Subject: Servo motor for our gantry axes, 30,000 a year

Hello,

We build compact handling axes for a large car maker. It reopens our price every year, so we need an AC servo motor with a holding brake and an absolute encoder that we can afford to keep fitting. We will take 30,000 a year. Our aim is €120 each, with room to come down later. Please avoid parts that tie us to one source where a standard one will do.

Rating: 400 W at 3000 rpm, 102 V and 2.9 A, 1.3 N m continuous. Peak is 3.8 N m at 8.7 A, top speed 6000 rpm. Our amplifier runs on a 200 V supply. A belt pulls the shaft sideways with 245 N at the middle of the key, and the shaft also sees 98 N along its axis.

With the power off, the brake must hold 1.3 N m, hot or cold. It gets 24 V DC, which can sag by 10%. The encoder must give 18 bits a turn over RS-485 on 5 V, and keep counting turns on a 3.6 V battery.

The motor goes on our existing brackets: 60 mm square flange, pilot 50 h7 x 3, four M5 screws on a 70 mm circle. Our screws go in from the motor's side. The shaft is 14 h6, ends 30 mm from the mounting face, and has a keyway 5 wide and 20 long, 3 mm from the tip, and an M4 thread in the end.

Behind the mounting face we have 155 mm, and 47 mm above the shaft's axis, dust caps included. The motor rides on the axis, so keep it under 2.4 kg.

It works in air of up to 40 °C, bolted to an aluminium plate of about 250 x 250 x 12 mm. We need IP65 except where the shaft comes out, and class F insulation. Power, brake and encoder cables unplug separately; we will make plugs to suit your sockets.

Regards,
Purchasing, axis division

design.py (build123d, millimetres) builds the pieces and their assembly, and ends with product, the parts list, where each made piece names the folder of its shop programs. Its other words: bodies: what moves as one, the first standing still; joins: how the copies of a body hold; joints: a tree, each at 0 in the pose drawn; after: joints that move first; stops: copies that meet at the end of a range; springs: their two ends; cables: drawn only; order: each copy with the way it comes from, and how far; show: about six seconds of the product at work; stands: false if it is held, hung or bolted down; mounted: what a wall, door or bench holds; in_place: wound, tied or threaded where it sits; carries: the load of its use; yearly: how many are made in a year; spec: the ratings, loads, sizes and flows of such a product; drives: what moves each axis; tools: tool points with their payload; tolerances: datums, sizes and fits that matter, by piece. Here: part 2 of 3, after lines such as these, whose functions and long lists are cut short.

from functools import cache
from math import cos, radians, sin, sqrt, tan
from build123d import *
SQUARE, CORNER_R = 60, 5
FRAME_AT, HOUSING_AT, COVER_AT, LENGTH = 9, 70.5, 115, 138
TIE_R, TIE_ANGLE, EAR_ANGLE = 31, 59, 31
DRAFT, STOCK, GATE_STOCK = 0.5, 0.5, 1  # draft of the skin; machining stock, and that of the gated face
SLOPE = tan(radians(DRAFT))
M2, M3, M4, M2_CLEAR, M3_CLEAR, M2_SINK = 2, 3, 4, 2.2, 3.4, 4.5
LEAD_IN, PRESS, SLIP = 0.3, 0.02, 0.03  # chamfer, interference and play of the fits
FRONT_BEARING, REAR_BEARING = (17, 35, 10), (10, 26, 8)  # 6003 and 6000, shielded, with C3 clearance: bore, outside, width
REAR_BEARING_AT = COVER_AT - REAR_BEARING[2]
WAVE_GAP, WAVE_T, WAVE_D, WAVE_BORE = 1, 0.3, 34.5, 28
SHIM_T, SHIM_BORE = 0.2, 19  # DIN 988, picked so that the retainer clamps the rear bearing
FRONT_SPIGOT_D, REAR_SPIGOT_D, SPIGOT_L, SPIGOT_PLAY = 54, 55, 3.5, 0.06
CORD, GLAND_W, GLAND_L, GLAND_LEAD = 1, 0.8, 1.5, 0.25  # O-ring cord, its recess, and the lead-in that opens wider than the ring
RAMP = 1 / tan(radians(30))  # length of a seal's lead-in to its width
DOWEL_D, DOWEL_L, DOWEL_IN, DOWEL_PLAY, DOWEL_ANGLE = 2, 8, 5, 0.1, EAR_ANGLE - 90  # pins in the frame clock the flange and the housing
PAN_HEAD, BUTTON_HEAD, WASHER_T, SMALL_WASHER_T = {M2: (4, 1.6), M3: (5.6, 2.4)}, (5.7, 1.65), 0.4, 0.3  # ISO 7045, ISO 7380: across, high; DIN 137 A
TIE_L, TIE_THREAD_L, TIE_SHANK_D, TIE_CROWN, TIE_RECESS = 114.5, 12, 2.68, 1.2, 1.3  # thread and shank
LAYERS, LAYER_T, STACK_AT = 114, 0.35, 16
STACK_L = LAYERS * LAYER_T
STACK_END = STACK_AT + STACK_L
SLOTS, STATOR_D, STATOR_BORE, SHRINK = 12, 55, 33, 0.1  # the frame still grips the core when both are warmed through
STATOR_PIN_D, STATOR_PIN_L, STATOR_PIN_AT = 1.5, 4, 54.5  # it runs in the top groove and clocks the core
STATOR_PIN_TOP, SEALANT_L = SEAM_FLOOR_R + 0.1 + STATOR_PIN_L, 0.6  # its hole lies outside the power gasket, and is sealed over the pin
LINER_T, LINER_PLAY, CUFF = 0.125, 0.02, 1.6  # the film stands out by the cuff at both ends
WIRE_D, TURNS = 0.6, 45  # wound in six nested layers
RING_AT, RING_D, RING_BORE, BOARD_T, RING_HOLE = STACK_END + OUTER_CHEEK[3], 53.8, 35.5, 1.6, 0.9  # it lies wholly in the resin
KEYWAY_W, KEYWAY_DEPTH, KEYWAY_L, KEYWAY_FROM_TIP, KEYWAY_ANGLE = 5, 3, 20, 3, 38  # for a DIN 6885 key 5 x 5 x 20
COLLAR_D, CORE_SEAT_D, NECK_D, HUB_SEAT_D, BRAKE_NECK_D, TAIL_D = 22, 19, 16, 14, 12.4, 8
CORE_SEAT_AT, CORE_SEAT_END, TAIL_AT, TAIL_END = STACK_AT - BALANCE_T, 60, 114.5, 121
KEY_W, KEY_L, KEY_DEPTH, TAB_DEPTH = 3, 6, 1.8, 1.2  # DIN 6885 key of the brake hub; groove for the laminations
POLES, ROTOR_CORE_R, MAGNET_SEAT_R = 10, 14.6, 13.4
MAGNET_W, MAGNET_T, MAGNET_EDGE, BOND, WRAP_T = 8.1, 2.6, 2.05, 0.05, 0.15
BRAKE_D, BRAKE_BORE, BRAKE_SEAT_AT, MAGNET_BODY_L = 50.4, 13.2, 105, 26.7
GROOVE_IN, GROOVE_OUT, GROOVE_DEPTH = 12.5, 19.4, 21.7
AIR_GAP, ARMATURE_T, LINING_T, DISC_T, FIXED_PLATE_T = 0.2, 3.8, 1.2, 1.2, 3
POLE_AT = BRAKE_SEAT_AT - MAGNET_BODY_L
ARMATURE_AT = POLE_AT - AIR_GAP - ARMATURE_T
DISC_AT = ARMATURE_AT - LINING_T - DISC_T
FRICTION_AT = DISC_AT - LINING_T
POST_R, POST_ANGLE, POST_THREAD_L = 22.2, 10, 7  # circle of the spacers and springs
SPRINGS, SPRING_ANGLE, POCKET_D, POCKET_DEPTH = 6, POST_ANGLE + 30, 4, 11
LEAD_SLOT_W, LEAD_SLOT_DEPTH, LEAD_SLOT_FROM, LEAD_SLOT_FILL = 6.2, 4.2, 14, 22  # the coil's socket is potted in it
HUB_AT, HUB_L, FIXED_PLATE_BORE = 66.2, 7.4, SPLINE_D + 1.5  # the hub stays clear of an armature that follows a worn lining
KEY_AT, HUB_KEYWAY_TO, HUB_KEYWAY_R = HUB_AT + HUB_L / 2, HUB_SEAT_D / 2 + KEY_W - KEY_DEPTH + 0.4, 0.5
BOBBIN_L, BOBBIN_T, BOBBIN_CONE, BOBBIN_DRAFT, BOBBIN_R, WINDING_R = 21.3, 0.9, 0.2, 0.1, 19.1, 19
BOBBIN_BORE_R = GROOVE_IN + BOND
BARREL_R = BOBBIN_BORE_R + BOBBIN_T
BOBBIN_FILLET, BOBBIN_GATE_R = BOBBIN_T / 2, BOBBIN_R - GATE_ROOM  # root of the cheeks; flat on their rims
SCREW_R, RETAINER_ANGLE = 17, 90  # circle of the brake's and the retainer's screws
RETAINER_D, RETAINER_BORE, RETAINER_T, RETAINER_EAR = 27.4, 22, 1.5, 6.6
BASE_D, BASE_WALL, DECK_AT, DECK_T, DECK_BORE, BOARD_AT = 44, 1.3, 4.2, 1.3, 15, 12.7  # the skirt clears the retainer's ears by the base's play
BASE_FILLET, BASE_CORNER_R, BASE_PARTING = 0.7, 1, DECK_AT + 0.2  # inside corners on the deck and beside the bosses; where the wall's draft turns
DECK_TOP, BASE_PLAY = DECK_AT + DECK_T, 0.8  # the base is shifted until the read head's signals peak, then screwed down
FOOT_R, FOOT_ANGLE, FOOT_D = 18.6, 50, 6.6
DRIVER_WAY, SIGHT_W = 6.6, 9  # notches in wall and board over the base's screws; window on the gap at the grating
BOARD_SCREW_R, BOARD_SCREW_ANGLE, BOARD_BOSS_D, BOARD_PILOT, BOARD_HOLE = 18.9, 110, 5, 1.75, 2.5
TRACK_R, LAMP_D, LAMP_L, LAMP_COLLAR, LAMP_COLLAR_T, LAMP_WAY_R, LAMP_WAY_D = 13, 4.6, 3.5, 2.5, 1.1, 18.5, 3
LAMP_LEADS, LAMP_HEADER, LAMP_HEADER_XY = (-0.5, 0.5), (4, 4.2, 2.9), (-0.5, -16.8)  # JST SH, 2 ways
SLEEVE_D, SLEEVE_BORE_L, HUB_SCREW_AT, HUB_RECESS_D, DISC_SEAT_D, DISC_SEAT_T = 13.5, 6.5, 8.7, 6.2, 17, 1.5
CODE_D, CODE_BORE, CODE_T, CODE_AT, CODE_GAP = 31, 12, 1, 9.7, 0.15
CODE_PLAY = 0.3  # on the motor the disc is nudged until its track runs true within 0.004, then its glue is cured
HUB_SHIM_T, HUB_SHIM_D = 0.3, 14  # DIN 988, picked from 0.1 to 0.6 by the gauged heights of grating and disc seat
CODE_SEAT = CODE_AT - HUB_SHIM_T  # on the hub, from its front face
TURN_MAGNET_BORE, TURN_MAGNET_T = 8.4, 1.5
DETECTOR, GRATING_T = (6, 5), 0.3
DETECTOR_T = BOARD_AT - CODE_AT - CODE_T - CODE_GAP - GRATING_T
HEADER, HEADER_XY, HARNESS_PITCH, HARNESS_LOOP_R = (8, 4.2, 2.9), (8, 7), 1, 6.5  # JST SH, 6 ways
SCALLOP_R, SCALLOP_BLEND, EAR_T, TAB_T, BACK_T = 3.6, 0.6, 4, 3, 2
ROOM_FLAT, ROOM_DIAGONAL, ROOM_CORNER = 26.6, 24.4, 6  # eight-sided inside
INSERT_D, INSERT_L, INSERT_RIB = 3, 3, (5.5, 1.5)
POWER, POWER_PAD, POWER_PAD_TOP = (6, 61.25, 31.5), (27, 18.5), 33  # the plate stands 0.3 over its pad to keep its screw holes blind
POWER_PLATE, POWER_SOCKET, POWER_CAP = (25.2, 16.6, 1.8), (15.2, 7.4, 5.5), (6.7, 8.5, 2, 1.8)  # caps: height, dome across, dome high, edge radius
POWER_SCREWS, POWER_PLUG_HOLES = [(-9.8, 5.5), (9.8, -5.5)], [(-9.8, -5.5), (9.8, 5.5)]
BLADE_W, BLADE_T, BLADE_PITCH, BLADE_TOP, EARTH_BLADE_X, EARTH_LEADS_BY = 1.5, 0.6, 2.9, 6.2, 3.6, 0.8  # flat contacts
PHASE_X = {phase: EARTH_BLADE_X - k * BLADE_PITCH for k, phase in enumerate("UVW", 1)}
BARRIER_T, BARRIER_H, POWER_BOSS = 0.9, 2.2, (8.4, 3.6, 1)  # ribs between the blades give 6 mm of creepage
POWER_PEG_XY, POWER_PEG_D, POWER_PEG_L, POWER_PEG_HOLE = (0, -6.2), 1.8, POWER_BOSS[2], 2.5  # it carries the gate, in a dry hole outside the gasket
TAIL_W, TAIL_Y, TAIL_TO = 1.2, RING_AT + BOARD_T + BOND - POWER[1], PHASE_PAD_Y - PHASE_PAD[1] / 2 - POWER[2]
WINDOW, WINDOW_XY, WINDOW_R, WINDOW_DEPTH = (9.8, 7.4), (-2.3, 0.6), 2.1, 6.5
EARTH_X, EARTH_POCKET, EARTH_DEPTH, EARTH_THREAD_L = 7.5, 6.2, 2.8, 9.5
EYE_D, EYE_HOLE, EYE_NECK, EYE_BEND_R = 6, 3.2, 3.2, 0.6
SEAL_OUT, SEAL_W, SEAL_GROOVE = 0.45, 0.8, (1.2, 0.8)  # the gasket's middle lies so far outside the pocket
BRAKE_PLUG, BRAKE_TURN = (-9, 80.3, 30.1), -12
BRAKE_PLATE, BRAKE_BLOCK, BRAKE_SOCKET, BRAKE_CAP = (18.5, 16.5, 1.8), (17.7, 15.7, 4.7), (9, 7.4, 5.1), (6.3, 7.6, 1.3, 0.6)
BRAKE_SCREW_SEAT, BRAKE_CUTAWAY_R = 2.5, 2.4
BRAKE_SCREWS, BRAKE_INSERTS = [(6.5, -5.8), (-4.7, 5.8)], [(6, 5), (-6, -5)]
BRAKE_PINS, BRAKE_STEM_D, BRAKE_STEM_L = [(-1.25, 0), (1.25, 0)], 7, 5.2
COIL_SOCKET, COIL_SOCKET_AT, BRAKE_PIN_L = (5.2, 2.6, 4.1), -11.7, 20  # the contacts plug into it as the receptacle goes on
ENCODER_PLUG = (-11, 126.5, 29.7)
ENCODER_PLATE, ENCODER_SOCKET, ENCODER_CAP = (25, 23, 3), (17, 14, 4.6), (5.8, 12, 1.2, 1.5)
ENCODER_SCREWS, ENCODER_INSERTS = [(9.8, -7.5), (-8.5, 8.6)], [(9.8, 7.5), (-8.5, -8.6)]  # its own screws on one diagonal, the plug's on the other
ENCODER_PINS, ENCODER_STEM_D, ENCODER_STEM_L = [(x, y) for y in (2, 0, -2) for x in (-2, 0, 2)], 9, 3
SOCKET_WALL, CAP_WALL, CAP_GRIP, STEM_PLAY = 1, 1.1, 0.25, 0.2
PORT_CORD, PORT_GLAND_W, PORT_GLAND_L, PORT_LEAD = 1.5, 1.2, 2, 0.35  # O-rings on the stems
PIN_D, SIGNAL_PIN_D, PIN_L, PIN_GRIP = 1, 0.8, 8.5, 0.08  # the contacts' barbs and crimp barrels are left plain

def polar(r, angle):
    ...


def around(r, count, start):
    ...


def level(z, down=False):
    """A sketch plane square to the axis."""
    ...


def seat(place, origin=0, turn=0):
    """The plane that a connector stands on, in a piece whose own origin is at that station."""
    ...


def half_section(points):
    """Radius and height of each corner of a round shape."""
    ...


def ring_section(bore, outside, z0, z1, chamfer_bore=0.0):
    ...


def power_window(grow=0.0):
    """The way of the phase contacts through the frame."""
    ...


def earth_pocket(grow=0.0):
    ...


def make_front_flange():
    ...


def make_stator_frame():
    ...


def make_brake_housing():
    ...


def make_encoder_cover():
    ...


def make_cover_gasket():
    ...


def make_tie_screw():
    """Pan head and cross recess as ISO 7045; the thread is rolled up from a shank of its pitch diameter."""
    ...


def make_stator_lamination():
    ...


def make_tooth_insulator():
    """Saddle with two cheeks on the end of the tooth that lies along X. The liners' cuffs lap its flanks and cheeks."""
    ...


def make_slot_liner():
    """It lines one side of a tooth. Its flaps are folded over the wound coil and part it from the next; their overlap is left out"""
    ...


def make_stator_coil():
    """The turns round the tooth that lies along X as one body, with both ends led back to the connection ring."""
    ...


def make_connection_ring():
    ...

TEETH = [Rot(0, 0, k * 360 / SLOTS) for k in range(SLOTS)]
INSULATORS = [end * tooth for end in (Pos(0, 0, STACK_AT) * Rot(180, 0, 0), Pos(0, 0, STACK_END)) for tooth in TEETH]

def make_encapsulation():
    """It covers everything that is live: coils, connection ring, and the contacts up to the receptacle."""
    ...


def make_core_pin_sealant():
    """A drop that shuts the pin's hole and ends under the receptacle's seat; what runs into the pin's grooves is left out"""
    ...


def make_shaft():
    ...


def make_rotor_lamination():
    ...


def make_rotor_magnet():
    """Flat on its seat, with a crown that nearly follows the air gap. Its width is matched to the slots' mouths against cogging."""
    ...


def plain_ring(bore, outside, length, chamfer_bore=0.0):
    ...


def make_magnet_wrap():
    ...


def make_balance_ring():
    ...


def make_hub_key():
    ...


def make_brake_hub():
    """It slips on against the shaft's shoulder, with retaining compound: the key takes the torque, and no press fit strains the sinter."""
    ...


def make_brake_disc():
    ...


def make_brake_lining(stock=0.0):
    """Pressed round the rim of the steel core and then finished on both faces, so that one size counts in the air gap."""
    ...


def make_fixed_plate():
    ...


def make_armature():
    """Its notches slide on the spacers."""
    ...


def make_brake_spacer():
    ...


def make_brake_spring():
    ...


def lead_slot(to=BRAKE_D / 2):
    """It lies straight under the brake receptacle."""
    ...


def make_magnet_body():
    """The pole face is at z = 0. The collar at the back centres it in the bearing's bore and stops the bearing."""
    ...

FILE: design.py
def bobbin_section():
    """The barrel bends into the cheeks with an even wall."""
    mouth, root = BOBBIN_BORE_R + BOBBIN_DRAFT, BOBBIN_T + BOBBIN_CONE
    with BuildSketch(Plane.XZ) as section:
        Polygon((mouth, 0), (BOBBIN_R, 0), (BOBBIN_R, BOBBIN_T), (BARREL_R, root), (BARREL_R, BOBBIN_L - root), (BOBBIN_R, BOBBIN_L - BOBBIN_T),
                (BOBBIN_R, BOBBIN_L), (mouth, BOBBIN_L), (BOBBIN_BORE_R, BOBBIN_L / 2), align=None)
        for r, radius in ((BARREL_R, BOBBIN_FILLET), (mouth, BOBBIN_FILLET + BOBBIN_T)):
            fillet([v for v in section.vertices() if abs(v.X - r) < 0.001], radius)
    return section.sketch


def make_brake_bobbin():
    """A flat on the cheeks' rims keeps the gate's vestige off the wall of the coil's groove."""
    edge = BOBBIN_GATE_R - BOBBIN_R * tan(radians(2 * DRAFT))
    with BuildPart() as bobbin:
        revolve(bobbin_section(), Axis.Z)
        with BuildSketch():  # it is drafted to both sides of the parting
            Polygon((0, BOBBIN_GATE_R), (BOBBIN_R, edge), (BOBBIN_R, BOBBIN_R + 1), (-BOBBIN_R, BOBBIN_R + 1), (-BOBBIN_R, edge), align=None)
        extrude(amount=BOBBIN_L, mode=Mode.SUBTRACT)
    return bobbin.part


def make_brake_coil():
    with BuildPart() as coil:
        revolve(ring_section(2 * BARREL_R, 2 * WINDING_R, BOBBIN_T, BOBBIN_L - BOBBIN_T), Axis.Z)
        revolve(bobbin_section(), Axis.Z, mode=Mode.SUBTRACT)
    return coil.part


def make_coil_potting():
    """It caps the coil and fills the gap round it; what seeps into the bore and past the bobbin's flats is left out"""
    top = GROOVE_DEPTH - BOBBIN_L
    with BuildPart() as resin:
        revolve(half_section([(GROOVE_IN, 0.1), (GROOVE_OUT, 0.1), (GROOVE_OUT, GROOVE_DEPTH), (WINDING_R, GROOVE_DEPTH), (WINDING_R, top), (GROOVE_IN, top)]), Axis.Z)
        with BuildSketch(level(0.1)):
            add(lead_slot(LEAD_SLOT_FILL))
            Circle(BRAKE_D / 2, mode=Mode.INTERSECT)
            Circle(WINDING_R, mode=Mode.SUBTRACT)
        extrude(amount=LEAD_SLOT_DEPTH - 0.1)
        revolve(Pos(0, 0, top) * bobbin_section(), Axis.Z, mode=Mode.SUBTRACT)
        add(seat(BRAKE_PLUG, POLE_AT, BRAKE_TURN) * Pos(0, 0, COIL_SOCKET_AT) * block(*COIL_SOCKET), mode=Mode.SUBTRACT)
    return resin.part


def make_coil_socket():
    """Its mouths are funnels; the spring contacts inside are left out"""
    with BuildPart() as socket:
        add(block(*COIL_SOCKET))
        with Locations(*[(*xy, COIL_SOCKET[2]) for xy in BRAKE_PINS]):
            CounterSinkHole((PIN_D - PRESS) / 2, PIN_D, COIL_SOCKET[2] - 0.3, counter_sink_angle=60)
    return socket.part


def make_bearing_retainer():
    with BuildPart() as retainer:
        with BuildSketch() as outline:
            Circle(RETAINER_D / 2)
            with PolarLocations(SCREW_R - 2, 3, RETAINER_ANGLE):
                SlotCenterToCenter(4, RETAINER_EAR)
            fillet([v for v in outline.vertices() if Vector(v).length < RETAINER_D / 2 + 0.01 and abs(v.Y) > 0.01], 1.5)
            Circle(RETAINER_BORE / 2, mode=Mode.SUBTRACT)
            with PolarLocations(SCREW_R, 3, RETAINER_ANGLE):
                Circle(M3_CLEAR / 2, mode=Mode.SUBTRACT)
        extrude(amount=RETAINER_T)
    return retainer.part


# ---------------------------------------------------------------- encoder
def driver_ways():
    with BuildSketch() as ways:
        with PolarLocations(FOOT_R + DRIVER_WAY / 2, 3, FOOT_ANGLE):
            SlotCenterToCenter(DRIVER_WAY, DRIVER_WAY)
    return ways.sketch


def base_room(deck, depth, boss_r, boss_angle, boss_d):
    """The hollow on one side of the deck: three bosses stand in its wall, and every corner is rounded."""
    with BuildPart() as room:
        with BuildSketch() as outline:
            Circle(BASE_D / 2 - BASE_WALL)
            with PolarLocations(boss_r, 3, boss_angle):
                Circle(boss_d / 2, mode=Mode.SUBTRACT)
            fillet([v for v in outline.vertices() if Vector(v).length > BASE_D / 2 - BASE_WALL - 0.01 and abs(v.Y) > 0.01], BASE_CORNER_R)
        extrude(amount=depth)
        draft(room.faces().filter_by(GeomType.CYLINDER), Plane.XY, -1)
        fillet(room.faces().sort_by(Axis.Z)[0].edges(), BASE_FILLET)
    return deck * room.part


@cache
def make_encoder_base():
    r = BASE_D / 2
    with BuildPart() as base:
        revolve(half_section([(DECK_BORE / 2, 0), (r, 0), (r + 0.05, BASE_PARTING), (r - 0.05, BOARD_AT), (DECK_BORE / 2, BOARD_AT)]), Axis.Z)
        add([base_room(level(DECK_AT, down=True), DECK_AT, FOOT_R, -FOOT_ANGLE, FOOT_D),
             base_room(level(DECK_TOP), BOARD_AT - DECK_TOP, BOARD_SCREW_R, BOARD_SCREW_ANGLE, BOARD_BOSS_D)], mode=Mode.SUBTRACT)
        extrude(level(DECK_TOP) * driver_ways(), amount=BOARD_AT, taper=-1, mode=Mode.SUBTRACT)
        with BuildSketch(level(DECK_TOP)):  # window on the grating
            with Locations((0, -r)):
                Rectangle(SIGHT_W, SIGHT_W)
        extrude(amount=BOARD_AT, taper=-1, mode=Mode.SUBTRACT)
        with BuildSketch(level(DECK_TOP)):  # collar of the lamp
            with Locations((0, -TRACK_R)):
                Circle(LAMP_D / 2 + LAMP_COLLAR_T)
                Circle(LAMP_D / 2 + BOND, mode=Mode.SUBTRACT)
        extrude(amount=LAMP_COLLAR)
        fillet(base.edges(Select.LAST).group_by(Axis.Z)[0].sort_by(SortBy.RADIUS)[-1], LAMP_COLLAR_T / 2)
        with BuildSketch(level(0)):
            with PolarLocations(FOOT_R, 3, FOOT_ANGLE):
                Circle((M3 + BASE_PLAY) / 2)
            with Locations((0, -TRACK_R), (0, -LAMP_WAY_R)):
                Circle(LAMP_WAY_D / 2)
        extrude(amount=DECK_TOP, mode=Mode.SUBTRACT)
        with BuildSketch(level(BOARD_AT)):
            with PolarLocations(BOARD_SCREW_R, 3, BOARD_SCREW_ANGLE):
                Circle(BOARD_PILOT / 2)
        extrude(amount=DECK_TOP - BOARD_AT, mode=Mode.SUBTRACT)
    return base.part


# Outside of the encoder hub from its free end forward: diameter, and where that step ends
HUB_END = CODE_SEAT + CODE_T + 1
HUB_STEPS = [(TURN_MAGNET_BORE - 2 * BOND, CODE_SEAT + CODE_T), (CODE_BORE - CODE_PLAY, CODE_SEAT), (DISC_SEAT_D, CODE_SEAT - DISC_SEAT_T), (SLEEVE_D, 0)]


def make_encoder_hub():
    outside, start = [], HUB_END
    for d, end in HUB_STEPS:
        outside += [(d / 2, start), (d / 2, end)]
        start = end
    with BuildPart() as hub:
        revolve(half_section([*outside, (TAIL_D / 2 + LEAD_IN, 0), (TAIL_D / 2, LEAD_IN), (TAIL_D / 2, SLEEVE_BORE_L), (M3_CLEAR / 2, SLEEVE_BORE_L),
                              (M3_CLEAR / 2, HUB_SCREW_AT), (HUB_RECESS_D / 2, HUB_SCREW_AT), (HUB_RECESS_D / 2, HUB_END)]), Axis.Z)
    return hub.part


def make_encoder_board():
    with BuildPart() as board:
        with BuildSketch():
            Circle(BASE_D / 2)
            add(driver_ways(), mode=Mode.SUBTRACT)
            with PolarLocations(BOARD_SCREW_R, 3, BOARD_SCREW_ANGLE):
                Circle(BOARD_HOLE / 2, mode=Mode.SUBTRACT)
        extrude(amount=BOARD_T)
    return board.part


def make_code_disc():
    return plain_ring(CODE_BORE, CODE_D, CODE_T)


def make_turn_magnet():
    return plain_ring(TURN_MAGNET_BORE, CODE_BORE, TURN_MAGNET_T)


def make_lamp():
    with BuildPart() as lamp:
        Cylinder(LAMP_D / 2, LAMP_L, align=(Align.CENTER, Align.CENTER, Align.MIN))
        fillet(lamp.edges().group_by(Axis.Z)[-1], 1)
    return lamp.part


def block(width, depth, height):
    with BuildPart() as part:
        Box(width, depth, height, align=(Align.CENTER, Align.CENTER, Align.MIN))
    return part.part


def board_socket(width, depth, height):
    with BuildPart() as socket:
        add(block(width, depth, height))
        with Locations((0, depth / 2, height / 2)):
            Box(width - 1.4, 2 * (depth - 1.2), height - 1.1, mode=Mode.SUBTRACT)
    return socket.part


def board_plug(width, depth, height):
    with BuildPart() as plug:
        with Locations((0, 1.2 - depth / 2, height / 2)):
            Box(width - 1.4 + 2 * PRESS, depth - 1.2, height - 1.1 + PRESS, align=(Align.CENTER, Align.MIN, Align.CENTER))
        with Locations((0, depth / 2, height / 2 + 0.1)):
            Box(width - 0.6, 2, height - 0.4, align=(Align.CENTER, Align.MIN, Align.CENTER))
    return plug.part


# ---------------------------------------------------------------- connectors
def socket_outline(z, socket, inset=0.0):
    with BuildSketch(level(z)) as outline:
        RectangleRounded(socket[0] - 2 * inset, socket[1] - 2 * inset, min(socket[:2]) / 7 + 0.6 - inset)
    return outline.sketch


def socket_wall(z, socket):
    """The wall round the contacts, with a rib that keys the plug."""
    with BuildPart() as wall:
        loft([socket_outline(z, socket), socket_outline(z + socket[2], socket, 0.06)], ruled=True)
        loft([socket_outline(z, socket, SOCKET_WALL + 0.06), socket_outline(z + socket[2], socket, SOCKET_WALL)], ruled=True, mode=Mode.SUBTRACT)
        with BuildSketch(level(z)):
            with Locations((socket[0] / 6, socket[1] / 2 - SOCKET_WALL)):
                Rectangle(1, 1.2)
        extrude(amount=socket[2] - 1, taper=DRAFT)
    return wall.part


def seal_track(width):
    """A band of that width round the power connector's window and earth screw."""
    with BuildSketch() as band:
        for grow, mode in ((SEAL_OUT + width / 2, Mode.ADD), (SEAL_OUT - width / 2, Mode.SUBTRACT)):
            with BuildSketch(mode=Mode.PRIVATE) as edge:
                add([power_window(grow), earth_pocket(grow)])
                fillet(edge.vertices().sort_by_distance((WINDOW_XY[0] + WINDOW[0] / 2, EARTH_POCKET / 2 + grow))[0], WINDOW_R - grow)
            add(edge.sketch, mode=mode)
    return band.sketch


@cache
def make_power_receptacle():
    width, depth, thick = POWER_PLATE
    with BuildPart() as receptacle:
        with BuildSketch():
            RectangleRounded(width, depth, 2.5)
        extrude(amount=thick, taper=1)
        add(socket_wall(thick, POWER_SOCKET))
        with BuildSketch(level(thick)):  # barriers from wall to wall
            with Locations(*[(x + BLADE_PITCH / 2, 0) for x in PHASE_X.values()]):
                Rectangle(BARRIER_T, POWER_SOCKET[1] - SOCKET_WALL)
        extrude(amount=BARRIER_H, taper=DRAFT)
        with BuildSketch(level(0, down=True)):
            with Locations((PHASE_X["V"], 0)):
                RectangleRounded(*POWER_BOSS[:2], 1)
        extrude(amount=POWER_BOSS[2], taper=2)
        with Locations(POWER_PEG_XY):
            Cone(POWER_PEG_D / 2 - 0.1, POWER_PEG_D / 2, POWER_PEG_L, align=(Align.CENTER, Align.CENTER, Align.MAX))
        extrude(seal_track(SEAL_GROOVE[0]), amount=SEAL_GROOVE[1], mode=Mode.SUBTRACT)
        with Locations(level(thick)):
            with Locations(*POWER_SCREWS):
                CounterSinkHole(M2_CLEAR / 2, M2_SINK / 2, counter_sink_angle=90)
            with Locations(*POWER_PLUG_HOLES):
                Hole(M2_CLEAR / 2)
        with BuildSketch():  # the phase contacts are pressed in; the earth contact slips through
            with Locations(*[(x, 0) for x in PHASE_X.values()]):
                Rectangle(BLADE_T, BLADE_W - PIN_GRIP)
            with Locations((EARTH_BLADE_X, 0)):
                Rectangle(BLADE_T + STEM_PLAY, BLADE_W + STEM_PLAY)
        extrude(amount=thick, both=True, mode=Mode.SUBTRACT)
    return receptacle.part


def make_power_gasket():
    with BuildPart() as gasket:
        extrude(seal_track(SEAL_W), amount=CORD)
    return gasket.part


def stem(d, length):
    """The tube that reaches into the window and carries the O-ring."""
    return half_section([(d / 2 - SOCKET_WALL, 0), (d / 2, 0), (d / 2, -PORT_GLAND_L), (d / 2 - 0.12, -length), (d / 2 - SOCKET_WALL + 0.05, -length)])


@cache
def make_brake_receptacle():
    (width, depth, thick), height = BRAKE_PLATE, BRAKE_BLOCK[2]
    with BuildPart() as receptacle:
        with BuildSketch():
            RectangleRounded(width, depth, 1.6)
        extrude(amount=thick, taper=1)
        fillet(receptacle.edges().group_by(Axis.Z)[-1], 0.3)
        with BuildSketch(level(thick)):
            RectangleRounded(*BRAKE_BLOCK[:2], 1.2)
        extrude(amount=height - thick, taper=1)
        with BuildSketch(level(BRAKE_SCREW_SEAT)):  # two corners are stepped down for the screws
            with Locations(*[(x + 3 * (1 if x > 0 else -1), y + 3 * (1 if y > 0 else -1)) for x, y in BRAKE_SCREWS]):
                RectangleRounded(2 * (BRAKE_CUTAWAY_R + 3), 2 * (BRAKE_CUTAWAY_R + 3), BRAKE_CUTAWAY_R)
        extrude(amount=height, taper=-1, mode=Mode.SUBTRACT)
        add(socket_wall(height, BRAKE_SOCKET))
        revolve(stem(BRAKE_STEM_D, BRAKE_STEM_L), Axis.Z)
        with BuildSketch():  # cored out from below
            Circle(BRAKE_STEM_D / 2 - SOCKET_WALL)
            with Locations((6.3, 0), (-6.3, 0)):
                RectangleRounded(2.4, 4.4, 0.8)
            with Locations((0.8, 5.8), (-0.2, -5.8)):
                RectangleRounded(4, 1.8, 0.8)
        extrude(amount=height - 2.2, taper=1, mode=Mode.SUBTRACT)
        with Locations(level(height)):
            with Locations(*BRAKE_SCREWS):
                Hole(M2_CLEAR / 2)
            with Locations(*BRAKE_PINS):
                Hole((PIN_D - PIN_GRIP) / 2)
            with Locations(*BRAKE_INSERTS):
                Hole(INSERT_D / 2, INSERT_L + 0.6)
    return receptacle.part


@cache
def make_encoder_receptacle():
    width, depth, thick = ENCODER_PLATE
    with BuildPart() as receptacle:
        with BuildSketch():
            RectangleRounded(width, depth, 3)
        extrude(amount=thick, taper=1)
        fillet(receptacle.edges().group_by(Axis.Z)[-1], 0.3)
        add(socket_wall(thick, ENCODER_SOCKET))
        revolve(stem(ENCODER_STEM_D, ENCODER_STEM_L), Axis.Z)
        with Locations(level(thick)):
            with Locations(*ENCODER_SCREWS):
                CounterSinkHole(M2_CLEAR / 2, M2_SINK / 2, counter_sink_angle=90)
            with Locations(*ENCODER_INSERTS):
                Hole(INSERT_D / 2)
            with Locations(*ENCODER_PINS):
                Hole((SIGNAL_PIN_D - PIN_GRIP) / 2)
    return receptacle.part


def cap(socket, size):
    """A soft cap with a low dome, tight on its socket behind a flared mouth."""
    height, dome_d, dome_h, edge_r = size
    dome_r = (dome_d**2 / 4 + dome_h**2) / (2 * dome_h)
    with BuildPart() as part:
        loft([socket_outline(0, socket, CAP_GRIP - CAP_WALL), socket_outline(height, socket, CAP_GRIP - CAP_WALL + 2 * SLOPE * height)], ruled=True)
        fillet(part.edges().group_by(Axis.Z)[-1], edge_r)
        with BuildSketch(Plane.XZ):
            with Locations((0, height + dome_h - dome_r)):
                Circle(dome_r)
            with Locations((0, height - edge_r)):
                Rectangle(dome_d / 2, dome_h + edge_r, align=(Align.MIN, Align.MIN), mode=Mode.INTERSECT)
        revolve(axis=Axis.Z)
        loft([socket_outline(0, socket), socket_outline(CAP_GRIP * RAMP, socket, CAP_GRIP), socket_outline(socket[2], socket, CAP_GRIP + 0.05)], ruled=True, mode=Mode.SUBTRACT)
        with Locations((0, 0, socket[2])):
            Cone(min(dome_d, socket[1]) / 2 - 1, 0.8, dome_h, align=(Align.CENTER, Align.CENTER, Align.MIN), mode=Mode.SUBTRACT)
    return part.part


def make_power_cap():
    return cap(POWER_SOCKET, POWER_CAP)


def make_brake_cap():
    return cap(BRAKE_SOCKET, BRAKE_CAP)


def make_encoder_cap():
    return cap(ENCODER_SOCKET, ENCODER_CAP)


def pin(d, length):
    with BuildPart() as contact:
        Cylinder(d / 2, length, align=(Align.CENTER, Align.CENTER, Align.MIN))
        chamfer(contact.edges().filter_by(GeomType.CIRCLE), d / 4)
    return contact.part


PHASE_CONTACTS = [Plane.YZ.offset(x - BLADE_T / 2).location for x in PHASE_X.values()]
EARTH_SEAT, EARTH_REACH = Pos(EARTH_X, 0, -EARTH_DEPTH), EARTH_X - EARTH_BLADE_X + BLADE_T / 2
EARTH_SHOULDER, EARTH_TIP = EARTH_DEPTH - 0.4, EARTH_DEPTH + BLADE_TOP + EARTH_LEADS_BY


def blade(foot, top):
    """Corners of a contact's blade with its tapered tip, from one side of its foot to the other."""
    side = [(BLADE_W / 2, foot), (BLADE_W / 2, top - 0.8), (BLADE_W / 2 - 0.3, top)]
    return side + [(-x, y) for x, y in side[::-1]]

@cache
def make_power_contact():
    """It is cranked in its own plane: the crank stops on the receptacle, and the tail lies on its land of the connection ring."""
    crank, back = -POWER_BOSS[2], TAIL_Y + TAIL_W
    with BuildPart() as contact:
        with BuildSketch() as outline:
            Polygon(*blade(crank, BLADE_TOP)[:-1], (-BLADE_W / 2, crank - BLADE_W), (TAIL_Y, crank - BLADE_W), (TAIL_Y, TAIL_TO), (back, TAIL_TO), (back, crank), align=None)
            fillet(outline.vertices().group_by(Axis.Y)[0], TAIL_W / 2 - 0.1)
            fillet([v for v in outline.vertices() if TAIL_TO + TAIL_W < v.Y < crank - 0.01 or v.X > back - 0.01 and v.Y > crank - 0.01], BLADE_T / 2)
        extrude(amount=BLADE_T)
    return contact.part


def earth_eye(reach):
    with BuildSketch() as eye:
        Circle(EYE_D / 2)
        Rectangle(reach, EYE_NECK, align=(Align.MAX, Align.CENTER))
        Circle(EYE_HOLE / 2, mode=Mode.SUBTRACT)
    return eye.sketch


@cache
def make_earth_contact():
    """Eye and blade in one piece, with no wire or solder between the plug and the frame. The blade meets the plug before the phases do."""
    bend, half = EYE_BEND_R + BLADE_T, EYE_NECK / 2
    with BuildPart() as contact:
        extrude(earth_eye(EARTH_REACH - bend), amount=BLADE_T)
        with BuildSketch(Plane.XZ):
            with Locations((bend - EARTH_REACH, bend)):
                Circle(bend)
                Circle(EYE_BEND_R, mode=Mode.SUBTRACT)
                Rectangle(bend, bend, align=(Align.MAX, Align.MAX), mode=Mode.INTERSECT)
        extrude(amount=half, both=True)
        with BuildSketch(Plane.YZ.offset(-EARTH_REACH)):
            Polygon((-half, EARTH_SHOULDER), (-half, bend), (half, bend), (half, EARTH_SHOULDER), *blade(EARTH_SHOULDER, EARTH_TIP), align=None)
        extrude(amount=BLADE_T)
    return contact.part


# ---------------------------------------------------------------- standard parts
def pan_screw(d, length, head=None):
    """ISO 7045, with its cross recess."""
    across, high = head or PAN_HEAD[d]
    with BuildPart() as screw:
        revolve(half_section([(0, -length), (0.38 * d, -length), (d / 2, 0.12 * d - length), (d / 2, 0), (across / 2, 0), (across / 2, high), (0, high)]), Axis.Z)
        fillet(screw.edges().group_by(Axis.Z)[-1], 0.55 * high)
        with BuildSketch(level(high, down=True)):
            Rectangle(d, d / 4)
            Rectangle(d / 4, d)
        extrude(amount=0.55 * high, mode=Mode.SUBTRACT)
    return screw.part


def button_screw(length):
    """ISO 7380 M3."""
    across, high = BUTTON_HEAD
    with BuildPart() as screw:
        revolve(half_section([(0, -length), (1.15, -length), (M3 / 2, 0.35 - length), (M3 / 2, 0), (across / 2, 0), (across / 2, high), (0, high)]), Axis.Z)
        fillet(screw.edges().group_by(Axis.Z)[-1], high - 0.3)
        with BuildSketch(level(high, down=True)):
            RegularPolygon(1, 6, major_radius=False)
        extrude(amount=1.05, mode=Mode.SUBTRACT)
    return screw.part


def grooved_pin(d, length, grooved):
    """The ridges beside its grooves are drawn as one swelling from its foot up"""
    r, swollen, c = d / 2, d / 2 + PRESS, d / 8
    with BuildPart() as dowel:
        revolve(half_section([(0, 0), (r - c, 0), (swollen, c), (swollen, grooved - c), (r, grooved), (r, length - 2 * c), (r - c, length), (0, length)]), Axis.Z)
    return dowel.part


def sunk_screw(length):
    """ISO 10642 M2."""
    with BuildPart() as screw:
        revolve(half_section([(0, -length), (0.8, -length), (M2 / 2, 0.2 - length), (M2 / 2, -1.24), (2.24, 0), (0, 0)]), Axis.Z)
        with BuildSketch():
            RegularPolygon(0.65, 6, major_radius=False)
        extrude(amount=-0.85, mode=Mode.SUBTRACT)
    return screw.part


def threaded_insert():
    with BuildPart() as insert:
        revolve(ring_section(M2, INSERT_D, -INSERT_L, 0), Axis.Z)
    return insert.part


def o_ring(bore, cord=CORD):
    with BuildPart() as ring:
        Torus((bore + cord) / 2, cord / 2)
    return ring.part


def bearing_rings(bore, outside, width):
    """Inner ring; outer ring with balls and shields."""
    split = bore + 0.32 * (outside - bore)
    with BuildPart() as outer:
        revolve(half_section([(split / 2, 0.3), (outside * 0.42, 0.3), (outside * 0.42, 0), (outside / 2 - 0.3, 0), (outside / 2, 0.3), (outside / 2, width - 0.3),
                              (outside / 2 - 0.3, width), (outside * 0.42, width), (outside * 0.42, width - 0.3), (split / 2, width - 0.3)]), Axis.Z)
    return plain_ring(bore, split, width, 0.3), outer.part


def make_wave_washer():
    """Drawn as it sits; free it is 2.4 high."""
    half_wave, rise = (WAVE_D + WAVE_BORE) / 8, WAVE_GAP - WAVE_T
    wave = [(k * half_wave / 4, rise * (1 + cos(radians(45 * k))) / 2) for k in range(-10, 11)]
    with BuildPart() as washer:
        with BuildSketch(Plane.XZ):
            with BuildLine():
                low, high = Spline(*wave), Spline(*[(x, z + WAVE_T) for x, z in wave])
                Line(low @ 0, high @ 0)
                Line(low @ 1, high @ 1)
            make_face()
        extrude(amount=WAVE_D, both=True)
        revolve(ring_section(WAVE_BORE, WAVE_D, -1, 2), Axis.Z, mode=Mode.INTERSECT)
    return washer.part


# ---------------------------------------------------------------- where things stand
MOTOR = Plane(origin=(0, 0, SQUARE / 2), x_dir=(-1, 0, 0), z_dir=(0, 1, 0)).location
ROTOR = MOTOR * Rot(0, 0, -KEYWAY_ANGLE)
ON_POWER = MOTOR * seat(POWER).location
ON_BRAKE = MOTOR * seat(BRAKE_PLUG, turn=BRAKE_TURN).location
ON_ENCODER = MOTOR * seat(ENCODER_PLUG).location
ON_BOARD = MOTOR * Pos(0, 0, COVER_AT + BOARD_AT + BOARD_T)
ON_LAMP_HEADER = ON_BOARD * Pos(*LAMP_HEADER_XY) * Rot(0, 0, 180)
BRAKE_TAIL, ENCODER_TAIL = COIL_SOCKET_AT + 0.5, -1.5  # lower ends of the contacts


def at(z, xy=(0, 0)):
    return MOTOR * Pos(*xy, z)


def turning(z):
    return ROTOR * Pos(0, 0, z)


if __name__ == "__main__":
    stator_lamination, rotor_lamination, magnet, liner = make_stator_lamination(), make_rotor_lamination(), make_rotor_magnet(), make_slot_liner()
    balance_ring, spacer, spring, dowel = make_balance_ring(), make_brake_spacer(), make_brake_spring(), grooved_pin(DOWEL_D, DOWEL_L, DOWEL_L / 2)
    front_inner, front_outer = bearing_rings(*FRONT_BEARING)
    rear_inner, rear_outer = bearing_rings(*REAR_BEARING)
    tie_screw, plate_screw, screw_14, screw_10, screw_6 = make_tie_screw(), button_screw(16), pan_screw(M3, 14), pan_screw(M3, 10), pan_screw(M3, 6)
    board_screw, screw_5, sunk_4, sunk_6 = pan_screw(2.2, 6.5, (4.2, 1.8)), pan_screw(M2, 5), sunk_screw(4), sunk_screw(6)
    washer, small_washer, insert = plain_ring(3.2, 6, WASHER_T), plain_ring(M2_CLEAR, 4.5, SMALL_WASHER_T), threaded_insert()
    brake_pin, signal_pin = pin(PIN_D, BRAKE_PIN_L), pin(SIGNAL_PIN_D, PIN_L)
    assembly = Compound(children=[
        at(0) * make_front_flange(),  # Front flange-1
        at(FRAME_AT) * make_stator_frame(),  # Stator frame-1
        at(HOUSING_AT) * make_brake_housing(),  # Brake housing-1
        at(COVER_AT) * make_encoder_cover(),  # Encoder cover-1
        at(COVER_AT) * make_cover_gasket(),  # Cover gasket-1
        at(FRAME_AT + GLAND_L - 0.6) * o_ring(FRONT_SPIGOT_D),  # Front O-ring-1
        at(HOUSING_AT - GLAND_L + 0.6) * o_ring(REAR_SPIGOT_D),  # Rear O-ring-1
        at(FRAME_AT + DOWEL_IN, polar(TIE_R, DOWEL_ANGLE)) * Rot(180, 0, 0) * dowel,  # Dowel-1
        at(HOUSING_AT - DOWEL_IN, polar(TIE_R, DOWEL_ANGLE)) * dowel,  # Dowel-2
        at(STATOR_PIN_AT, (0, STATOR_PIN_TOP)) * Rot(90, 0, 0) * grooved_pin(STATOR_PIN_D, STATOR_PIN_L, STATOR_PIN_L - 1),  # Core pin-1
        at(STATOR_PIN_AT, (0, STATOR_PIN_TOP)) * Rot(-90, 0, 0) * make_core_pin_sealant(),  # Core pin sealant-1
        *[at(COVER_AT + WASHER_T, xy) * tie_screw for xy in around(TIE_R, 4, TIE_ANGLE)],  # Tie screw
        *[at(COVER_AT + EAR_T + WASHER_T, xy) * screw_10 for xy in around(TIE_R, 4, EAR_ANGLE)],  # Cover screw
        *[at(z, xy) * washer for z, angle in ((COVER_AT, TIE_ANGLE), (COVER_AT + EAR_T, EAR_ANGLE)) for xy in around(TIE_R, 4, angle)],  # Spring washer
        *[at(STACK_AT + k * LAYER_T) * stator_lamination for k in range(LAYERS)],  # Stator lamination
        *[at(STACK_AT + STACK_L / 2) * tooth * Rot(side, 0, 0) * liner for tooth in TEETH for side in (0, 180)],  # Slot liner
        *[MOTOR * place * make_tooth_insulator() for place in INSULATORS],  # Tooth insulator
        *[at(STACK_AT) * tooth * make_stator_coil() for tooth in TEETH],  # Stator coil
        at(RING_AT) * make_connection_ring(),  # Connection ring-1
        at(0) * make_encapsulation(),  # Encapsulation-1
        turning(0) * make_shaft(),  # Shaft-1
        *[turning(STACK_AT + k * LAYER_T) * rotor_lamination for k in range(LAYERS)],  # Rotor lamination
        *[turning(STACK_AT) * Rot(0, 0, 90 + k * 360 / POLES) * Pos(MAGNET_SEAT_R, 0) * magnet for k in range(POLES)],  # Rotor magnet
        turning(STACK_AT) * make_magnet_wrap(),  # Magnet wrap-1
        *[turning(z) * balance_ring for z in (CORE_SEAT_AT, STACK_END)],  # Balance ring
        turning(0) * front_inner,  # Front bearing inner ring-1
        at(0) * front_outer,  # Front bearing outer ring-1
        at(-WAVE_GAP) * make_wave_washer(),  # Wave washer-1
        turning(REAR_BEARING_AT) * rear_inner,  # Rear bearing inner ring-1
        at(REAR_BEARING_AT) * rear_outer,  # Rear bearing outer ring-1
        at(REAR_BEARING_AT - SHIM_T) * plain_ring(SHIM_BORE, REAR_BEARING[1] - 0.1, SHIM_T),  # Bearing shim-1
        at(COVER_AT) * make_bearing_retainer(),  # Bearing retainer-1
        *[at(COVER_AT + RETAINER_T, xy) * screw_6 for xy in around(SCREW_R, 3, RETAINER_ANGLE)],  # Retainer screw, thread lock
        turning(KEY_AT) * Pos(0, HUB_SEAT_D / 2 - KEY_DEPTH) * make_hub_key(),  # Hub key-1
        turning(HUB_AT) * make_brake_hub(),  # Brake hub-1
        turning(DISC_AT) * make_brake_disc(),  # Brake disc-1
        turning(FRICTION_AT) * make_brake_lining(),  # Brake lining-1
        at(FRICTION_AT - FIXED_PLATE_T) * make_fixed_plate(),  # Fixed plate-1
        at(ARMATURE_AT) * make_armature(),  # Armature-1
        at(POLE_AT) * make_magnet_body(),  # Magnet body-1
        at(POLE_AT + GROOVE_DEPTH - BOBBIN_L) * make_brake_bobbin(),  # Brake bobbin-1
        at(POLE_AT + GROOVE_DEPTH - BOBBIN_L) * make_brake_coil(),  # Brake coil-1
        at(POLE_AT) * make_coil_potting(),  # Coil potting-1
        ON_BRAKE * Pos(0, 0, COIL_SOCKET_AT) * make_coil_socket(),  # Coil socket-1
        *[at(POLE_AT - AIR_GAP, xy) * spring for xy in around(POST_R, SPRINGS, SPRING_ANGLE)],  # Brake spring
        *[at(FRICTION_AT, xy) * spacer for xy in around(POST_R, 3, POST_ANGLE)],  # Brake spacer
        *[at(FRICTION_AT - FIXED_PLATE_T, xy) * Rot(180, 0, 0) * plate_screw for xy in around(POST_R, 3, POST_ANGLE)],  # Plate screw, thread lock
        *[at(COVER_AT, xy) * screw_14 for xy in around(SCREW_R, 3, POST_ANGLE)],  # Brake screw, thread lock
        at(COVER_AT) * make_encoder_base(),  # Encoder base-1
        *[at(COVER_AT + DECK_TOP, xy) * screw_10 for xy in around(FOOT_R, 3, FOOT_ANGLE)],  # Base screw, thread lock
        at(COVER_AT + DECK_TOP, (0, -TRACK_R)) * make_lamp(),  # Encoder lamp-1
        turning(COVER_AT) * plain_ring(TAIL_D, HUB_SHIM_D, HUB_SHIM_T),  # Encoder shim-1
        turning(COVER_AT + HUB_SHIM_T) * make_encoder_hub(),  # Encoder hub-1
        turning(COVER_AT + CODE_AT) * make_code_disc(),  # Code disc-1
        turning(COVER_AT + CODE_AT + CODE_T) * make_turn_magnet(),  # Turn magnet-1
        turning(COVER_AT + HUB_SHIM_T + HUB_SCREW_AT) * screw_10,  # Hub screw, thread lock-1
        at(COVER_AT + BOARD_AT) * make_encoder_board(),  # Encoder board-1
        at(COVER_AT + BOARD_AT - DETECTOR_T, (0, -TRACK_R)) * block(*DETECTOR, DETECTOR_T),  # Photodetector-1
        at(COVER_AT + CODE_AT + CODE_T + CODE_GAP, (0, -TRACK_R)) * block(DETECTOR[0] - 1, DETECTOR[1] - 1, GRATING_T),  # Grating-1
        ON_BOARD * Pos(*HEADER_XY) * board_socket(*HEADER),  # Harness socket-1
        ON_BOARD * Pos(*HEADER_XY) * board_plug(*HEADER),  # Harness plug-1
        ON_LAMP_HEADER * board_socket(*LAMP_HEADER),  # Lamp socket-1
        ON_LAMP_HEADER * board_plug(*LAMP_HEADER),  # Lamp plug-1
        *[ON_BOARD * Pos(*xy) * board_screw for xy in around(BOARD_SCREW_R, 3, BOARD_SCREW_ANGLE)],  # Board screw
        ON_POWER * make_power_receptacle(),  # Power receptacle-1
        ON_POWER * make_power_gasket(),  # Power gasket-1
        *[ON_POWER * Pos(*xy, POWER_PLATE[2]) * sunk_4 for xy in POWER_SCREWS],  # Power receptacle screw, thread lock
        *[ON_POWER * place * make_power_contact() for place in PHASE_CONTACTS],  # Power contact
        ON_POWER * EARTH_SEAT * make_earth_contact(),  # Earth contact-1
        ON_POWER * EARTH_SEAT * Pos(0, 0, BLADE_T) * washer,  # Earth washer-1
        ON_POWER * EARTH_SEAT * Pos(0, 0, BLADE_T + WASHER_T) * button_screw(5),  # Earth screw-1
        ON_POWER * Pos(0, 0, POWER_PLATE[2]) * make_power_cap(),  # Power cap-1
        ON_BRAKE * make_brake_receptacle(),  # Brake receptacle-1
        ON_BRAKE * Pos(0, 0, -PORT_GLAND_L / 2) * o_ring(BRAKE_STEM_D, PORT_CORD),  # Brake receptacle O-ring-1
        *[ON_BRAKE * Pos(*xy, BRAKE_SCREW_SEAT) * small_washer for xy in BRAKE_SCREWS],  # Small spring washer
        *[ON_BRAKE * Pos(*xy, BRAKE_SCREW_SEAT + SMALL_WASHER_T) * screw_5 for xy in BRAKE_SCREWS],  # Brake receptacle screw, thread lock
        *[ON_BRAKE * Pos(*xy, BRAKE_TAIL) * brake_pin for xy in BRAKE_PINS],  # Brake contact
        *[ON_BRAKE * Pos(*xy, BRAKE_BLOCK[2]) * insert for xy in BRAKE_INSERTS],  # Insert
        ON_BRAKE * Pos(0, 0, BRAKE_BLOCK[2]) * make_brake_cap(),  # Brake cap-1
        ON_ENCODER * make_encoder_receptacle(),  # Encoder receptacle-1
        ON_ENCODER * Pos(0, 0, -PORT_GLAND_L / 2) * o_ring(ENCODER_STEM_D, PORT_CORD),  # Encoder receptacle O-ring-1
        *[ON_ENCODER * Pos(*xy, ENCODER_PLATE[2]) * sunk_6 for xy in ENCODER_SCREWS],  # Encoder receptacle screw, thread lock
        *[ON_ENCODER * Pos(*xy, ENCODER_TAIL) * signal_pin for xy in ENCODER_PINS],  # Encoder contact
        *[ON_ENCODER * Pos(*xy, ENCODER_PLATE[2]) * insert for xy in ENCODER_INSERTS],  # Insert
        *[ON_ENCODER * Pos(*xy, 0) * insert for xy in ENCODER_SCREWS],  # Insert
        ON_ENCODER * Pos(0, 0, ENCODER_PLATE[2]) * make_encoder_cap(),  # Encoder cap-1
    ])


# ---------------------------------------------------------------- the product
def copies(name, count, first=1):
    return [f"{name}-{k}" for k in range(first, first + count)]


def made(material, finish, folder, **more):
    return {"folder": folder, "material": material, "finish": finish, **more}


def bought(name, material, finish, grams, **more):
    return {"bought": name, "material": material, "finish": finish, "grams": grams, **more}


def point(place, *xyz):
    return [round(v, 3) for v in (place * Pos(*xyz)).position]


def put(names, way, travel):
    return {"put": [names] if isinstance(names, str) else names, "from": way, "travel": travel}


REAR, FRONT, UP, DOWN, RIGHT, LEFT = [0, 1, 0], [0, -1, 0], [0, 0, 1], [0, 0, -1], [1, 0, 0], [-1, 0, 0]
KEY_SIDE = [round(-sin(radians(KEYWAY_ANGLE)), 4), 0, round(cos(radians(KEYWAY_ANGLE)), 4)]
STATOR_STACK, ROTOR_STACK, COILS, MAGNETS = copies("Stator lamination", LAYERS), copies("Rotor lamination", LAYERS), copies("Stator coil", SLOTS), copies("Rotor magnet", POLES)
LINERS = copies("Slot liner", 2 * SLOTS)
SCREW, BRASS, GOLD, PBT = "zinc steel", "brass", "gold", "PBT-GF30 V0"


def wire(d, colour, *through):
    return {"d": d, "finish": f"{colour} plastic", "through": [["stator", *spot] for spot in through]}


def brake_lead(x, y):
    """An end of the coil, soldered to the socket before both are potted."""
    foot = point(ON_BRAKE, x, y, COIL_SOCKET_AT)
    return wire(0.25, "yellow", ([foot[0], foot[1], SQUARE / 2 + round(sqrt(WINDING_R**2 - foot[0] ** 2), 3)], UP), (foot, UP))


def lamp_lead(x, colour):
    """Under the deck, up through it, out of the window and round the board's rim to its plug."""
    deck, board, plug_y = COVER_AT + DECK_TOP, COVER_AT + BOARD_AT, LAMP_HEADER_XY[1] - LAMP_HEADER[1] / 2 - 2
    way_round = [((x, -TRACK_R, deck), FRONT), ((x, -(TRACK_R + LAMP_WAY_R) / 2, deck - 3.3), DOWN), ((x, -LAMP_WAY_R, deck), REAR), ((x, -BASE_D / 2, deck + 3.5), [0, 0.5, -0.87]),
                 ((x + LAMP_HEADER_XY[0], -ROOM_FLAT + 2, board), REAR), ((x + LAMP_HEADER_XY[0], plug_y, board + BOARD_T + LAMP_HEADER[2] / 2), UP)]
    return wire(0.5, colour, *[(point(MOTOR, *xyz), heading) for xyz, heading in way_round])


def harness_lead(way, contact, colour):
    """One turn lies behind the board, so that the plug can be reached with the cover lifted."""
    r = HARNESS_LOOP_R + (way - 2.5) * HARNESS_PITCH
    x, top, mouth = HEADER_XY[0] - HARNESS_LOOP_R, HEADER_XY[1] + HEADER[1] / 2 + 2, COVER_AT + BOARD_AT + BOARD_T + HEADER[2] / 2
    high = mouth + HEADER[2]
    way_round = [((x + r + 2, ROOM_FLAT - 7, mouth), [0, 0.5, -0.87]), ((x + r, top - 1, high), DOWN), ((x + r, 0, high), DOWN), ((x, -r, high), RIGHT), ((x - r, 0, high), UP),
                 ((x - r, top, high - 1), UP), ((x, top + r, mouth + 1), LEFT), ((x + r, top, mouth), DOWN)]
    return wire(0.6, colour, (point(ON_ENCODER, *ENCODER_PINS[contact], ENCODER_TAIL), DOWN), *[(point(MOTOR, *xyz), heading) for xyz, heading in way_round])


def tapped(d, pitch, places, way, depth):
    return [{"male": False, "d": d, "pitch": pitch, "from": list(p), "to": [a + depth * b for a, b in zip(p, way)]} for p in places]


product = {
    "name": "AC servo motor, 400 W, with brake and encoder",
    "yearly": 30000,
    "pieces": {
        "Front flange": made("aluminium A380", "aluminium", "front_flange", threads=tapped(M3, 0.5, [(*xy, 0) for xy in around(TIE_R, 4, TIE_ANGLE)], (0, 0, 1), FRAME_AT)),
        "Stator frame": made("aluminium A380", "#3d4045 paint", "stator_frame"),
        "Brake housing": made("aluminium A380", "#1e1e20 paint", "brake_housing"),
        "Encoder cover": made(PBT, "#1e1e20 plastic", "encoder_cover"),
        "Tie screw": made("bolt steel 23MnB4", SCREW, "tie_screw", threads=[{"male": True, "d": M3, "pitch": 0.5, "from": [0, 0, -TIE_L], "to": [0, 0, TIE_THREAD_L - TIE_L]}]),
        "Cover gasket": made("rubber NBR", "black rubber", "cover_gasket"),
        "Stator lamination": made("electrical steel M270-35A", "steel", "stator_lamination"),
        "Tooth insulator": made(PBT, "#e8e2d0 plastic", "tooth_insulator"),
        "Connection ring": made("FR4", "green plastic", "connection_ring"),
        "Shaft": made("steel C45", "steel", "shaft"),
        "Rotor lamination": made("electrical steel M270-35A", "steel", "rotor_lamination"),
        "Balance ring": made("brass C360", BRASS, "balance_ring"),
        "Bearing retainer": made("steel DC01", SCREW, "bearing_retainer"),
        "Brake hub": made("sintered steel", "steel", "brake_hub"),
        "Brake disc": made("steel DC01", "steel", "brake_disc"),
        "Brake lining": made("bakelite", "#5a4636 plastic", "brake_lining"),  # a phenolic friction grade for holding brakes, friction 0.4 on steel and 0.3 at least when hot
        "Fixed plate": made("mild steel S235", SCREW, "fixed_plate"),
        "Armature": made("mild steel S235", SCREW, "armature"),
        "Magnet body": made("sintered steel", "steel", "magnet_body"),  # carbon-free soft-magnetic iron powder
        "Brake bobbin": made(PBT, "#e8e2d0 plastic", "brake_bobbin"),
        "Brake spring": made("spring steel", "steel", "brake_spring"),
        "Brake spacer": made("cold-heading steel C10C", SCREW, "brake_spacer"),
        "Encoder base": made("PPS-GF40", "#2b2b2b plastic", "encoder_base"),
        "Encoder hub": made("aluminium 6061-T6", "aluminium", "encoder_hub"),
        "Encoder board": made("FR4", "green plastic", "encoder_board"),
        "Power receptacle": made(PBT, "#3d4045 plastic", "power_receptacle"),
        "Power contact": made("brass C260", "tin", "power_contact"),
        "Earth contact": made("brass C260", "tin", "earth_contact"),
        "Power gasket": made("rubber NBR", "black rubber", "power_gasket"),
        "Brake receptacle": made(PBT, "#1e1e20 plastic", "brake_receptacle"),
        "Encoder receptacle": made(PBT, "#1e1e20 plastic", "encoder_receptacle"),
        "Power cap": made("TPE", "#161616 plastic", "power_cap"),
        "Brake cap": made("TPE", "#161616 plastic", "brake_cap"),
        "Encoder cap": made("TPE", "#161616 plastic", "encoder_cap"),
        # Film, wire, resin and tape are bought as stock and take their shape in the motor; each is drawn as one body
        "Slot liner": bought(f"slot liner, PEN polyester film {LINER_T} mm, class F, creased and cut from the roll", "PET", "white plastic", 0.15),
        "Stator coil": bought(f"enamelled copper winding wire {WIRE_D} mm, grade 2, class F, {TURNS} turns, 2.9 A", "copper", "copper", 12.7),
        "Encapsulation": bought("filled epoxy potting resin, class F", "epoxy", "#33302e plastic", 25),
        "Rotor magnet": bought(f"neodymium magnet N42SH, {STACK_L:g} x {MAGNET_W} x {MAGNET_T}, crowned, nickel-plated", "NdFeB", "nickel", 5.9),
        "Magnet wrap": bought("resin-impregnated glass banding tape 0.15 mm", "glass fibre", "#d8cfa8 plastic", 1.2),
        "Brake coil": bought("enamelled copper winding wire 0.23 mm, 1720 turns, brake coil 24 V 7.9 W 73 ohm, brake 1.3 N m", "copper", "copper", 67),
        "Coil potting": bought("filled epoxy potting resin, class F, for the brake", "epoxy", "#33302e plastic", 2.3),
        "Core pin sealant": bought("epoxy sealing compound, class F, one drop", "epoxy", "#33302e plastic", 0.002),
        "Front bearing inner ring": {"bought": "BEARING 6003"},
        "Front bearing outer ring": {"bought": "BEARING 6003"},
        "Rear bearing inner ring": {"bought": "BEARING 6000"},
        "Rear bearing outer ring": {"bought": "BEARING 6000"},
        "Wave washer": bought("wave spring washer 28 x 34.5 x 0.3, free height 2.4, 90 N", "spring steel", "blackened steel", 0.8, flexible=True),
        "Bearing shim": bought("shim ring DIN 988 19 x 26 x 0.2", "steel", "steel", 0.4),
        "Encoder shim": bought("shim ring DIN 988 8 x 14 x 0.3", "steel", "steel", 0.24),
        "Hub key": bought("parallel key DIN 6885 A 3 x 3 x 6", "steel", "steel", 0.4),
        "Code disc": bought("encoder code disc, chrome on glass, 31 x 12 x 1, 18 bit absolute", "glass", "clear", 1.6),
        "Turn magnet": bought("ring magnet 12 x 8.4 x 1.5, magnetised across", "NdFeB", "nickel", 0.7),
        "Encoder lamp": bought("infrared LED 850 nm with collimating lens, 20 mA, on flying leads", "steel", "nickel", 0.3),
        "Photodetector": bought("optical encoder sensor chip, 18 bit absolute, 5 V 15 mA", "epoxy", "black plastic", 0.1),
        "Grating": bought("encoder reticle, chrome on glass, 5 x 4 x 0.3", "glass", "clear", 0.02),
        "Harness socket": bought("JST SH socket SM06B-SRSS-TB, 6 ways, 1 A", "PA6", "#e8e2d0 plastic", 0.2),
        "Harness plug": bought("JST SH plug SHR-06V-S, 6 ways, keyed, 1 A", "PA6", "white plastic", 0.1),
        "Lamp socket": bought("JST SH socket SM02B-SRSS-TB, 2 ways, 1 A", "PA6", "#e8e2d0 plastic", 0.1),
        "Lamp plug": bought("JST SH plug SHR-02V-S, 2 ways, keyed, 1 A", "PA6", "white plastic", 0.05),
        "Coil socket": bought("socket strip for 1 mm pins, 2 ways at 2.5, closed bottom, 3 A", "PA6", "black plastic", 0.15),
        "Brake contact": bought("pin contact 1 x 20, barbed, gold-plated, 250 V 9 A", BRASS, GOLD, 0.13),
        "Encoder contact": bought("pin contact 0.8 mm, barbed, gold-plated, 2 A", BRASS, GOLD, 0.04),
        "Earth washer": bought("serrated lock washer DIN 6798 A 3.2, 3.2 x 6 x 0.4", "spring steel", SCREW, 0.06),
        "Dowel": bought("grooved pin DIN 1472 2 x 8", "steel", "steel", 0.2),
        "Core pin": bought("grooved pin DIN 1473 1.5 x 4", "steel", "steel", 0.05),
        "Front O-ring": {"bought": "ORING 54x1"},
        "Rear O-ring": {"bought": "ORING 55x1"},
        "Brake receptacle O-ring": {"bought": "ORING 7x1.5"},
        "Encoder receptacle O-ring": {"bought": "ORING 9x1.5"},
        "Insert": {"bought": "INSERT M2x3"},
        "Spring washer": bought("spring washer DIN 137 A 3, 3.2 x 6 x 0.4", "spring steel", SCREW, 0.08),
        "Small spring washer": bought("spring washer DIN 137 A 2, 2.2 x 4.5 x 0.3", "spring steel", SCREW, 0.03),
        **{name: {"bought": size, "finish": SCREW} for name, size in {
            "Cover screw": "ISO7045 M3x10", "Base screw, thread lock": "ISO7045 M3x10", "Hub screw, thread lock": "ISO7045 M3x10", "Retainer screw, thread lock": "ISO7045 M3x6",
            "Plate screw, thread lock": "ISO7380 M3x16", "Brake screw, thread lock": "ISO7045 M3x14", "Board screw": "TAPPING 2.2x6.5", "Earth screw": "ISO7380 M3x5", "Brake receptacle screw, thread lock": "ISO7045 M2x5"}.items()},
        "Power receptacle screw, thread lock": {"bought": "ISO10642 M2x4", "finish": "blackened steel"},
        "Encoder receptacle screw, thread lock": {"bought": "ISO10642 M2x6", "finish": "blackened steel"},
    },
    "bodies": {
        "stator": ["Front flange-1"],
        "rotor": ["Shaft-1", *ROTOR_STACK, *MAGNETS, "Magnet wrap-1", *copies("Balance ring", 2), "Front bearing inner ring-1", "Rear bearing inner ring-1", "Hub key-1", "Brake hub-1",
                  "Brake disc-1", "Brake lining-1", "Encoder shim-1", "Encoder hub-1", "Code disc-1", "Turn magnet-1", "Hub screw, thread lock-1"],
        # The friction disc turns with the rotor; that it also floats 0.1 along its spline when the brake opens is left out
        "armature": ["Armature-1"],
    },
    "joins": [
        *[[layer, "Stator frame-1", "press"] for layer in STATOR_STACK],  # shrunk in
        *[[a, b, "weld"] for a, b in zip(STATOR_STACK, STATOR_STACK[1:])],  # laser seams in the grooves, and one that shuts the wound core
        *[[name, "Encapsulation-1", "glue"] for name in (*COILS, *copies("Tooth insulator", 2 * SLOTS), *LINERS, "Connection ring-1", "Stator frame-1")],  # cast in
        *[[name, "Connection ring-1", "solder"] for name in (*COILS, *copies("Power contact", 3))],
        *[[name, "Stator frame-1", "press"] for name in (*copies("Dowel", 2), "Core pin-1")],
        ["Core pin sealant-1", "Stator frame-1", "glue"],  # it cures with the encapsulation
        *[[name, "Shaft-1", "press"] for name in (*ROTOR_STACK, *copies("Balance ring", 2), "Front bearing inner ring-1", "Rear bearing inner ring-1")],
        ["Brake hub-1", "Shaft-1", "glue"],  # retaining compound for 175 C
        *[[name, other, "glue"] for name in MAGNETS for other in ("Magnet wrap-1", *copies("Balance ring", 2))],  # the main bond is to their seats in all layers of the core
        ["Brake lining-1", "Brake disc-1", "overmould"],
        *[[name, "Coil potting-1", "glue"] for name in ("Magnet body-1", "Brake bobbin-1", "Brake coil-1", "Coil socket-1")],
        *[[name, "Coil socket-1", "press"] for name in copies("Brake contact", 2)],  # the grip of its spring contacts
        ["Brake coil-1", "Brake bobbin-1", "linked"],
        ["Code disc-1", "Encoder hub-1", "glue"], ["Turn magnet-1", "Encoder hub-1", "glue"], ["Encoder lamp-1", "Encoder base-1", "glue"], ["Grating-1", "Photodetector-1", "glue"],
        *[[name, "Encoder board-1", "solder"] for name in ("Photodetector-1", "Harness socket-1", "Lamp socket-1")],
        *[[f"{kind} plug-1", f"{kind} socket-1", "press"] for kind in ("Harness", "Lamp")],  # the plugs' friction locks
        *[[name, f"{kind} receptacle-1", "press"] for kind, count in (("Power", 3), ("Brake", 2), ("Encoder", 9)) for name in (*copies(f"{kind} contact", count), f"{kind} cap-1")],
        *[[name, host, "press"] for k, host in enumerate(("Brake receptacle-1", "Encoder receptacle-1", "Encoder cover-1")) for name in copies("Insert", 2, 2 * k + 1)],  # knurled and set hot
    ],
    "joints": [
        {"name": "shaft", "type": "hinge", "on": "stator", "moves": "rotor", "at": point(MOTOR, 0, 0, 0), "axis": FRONT, "after": {"brake": AIR_GAP}},
        {"name": "brake", "type": "slide", "on": "stator", "moves": "armature", "at": point(MOTOR, 0, 0, ARMATURE_AT), "axis": REAR, "range": [0, AIR_GAP]},  # the springs shut it, the 24 V coil opens it
    ],

    "stops": [{"joint": "brake", "at": 0, "between": ["Armature-1", "Brake lining-1"]}, {"joint": "brake", "at": AIR_GAP, "between": ["Armature-1", "Magnet body-1"]}],
    "springs": [{"copy": f"Brake spring-{k + 1}", "from": ["armature", point(MOTOR, *xy, POLE_AT - AIR_GAP)], "to": ["stator", point(MOTOR, *xy, POLE_AT + POCKET_DEPTH)]}
                for k, xy in enumerate(around(POST_R, SPRINGS, SPRING_ANGLE))],
    "drives": [{"joint": "shaft", "by": ["Stator coil-1", "Rotor magnet-1"], "rated": 1.3, "peak": 3.8, "speed": 36000, "brake": True}],
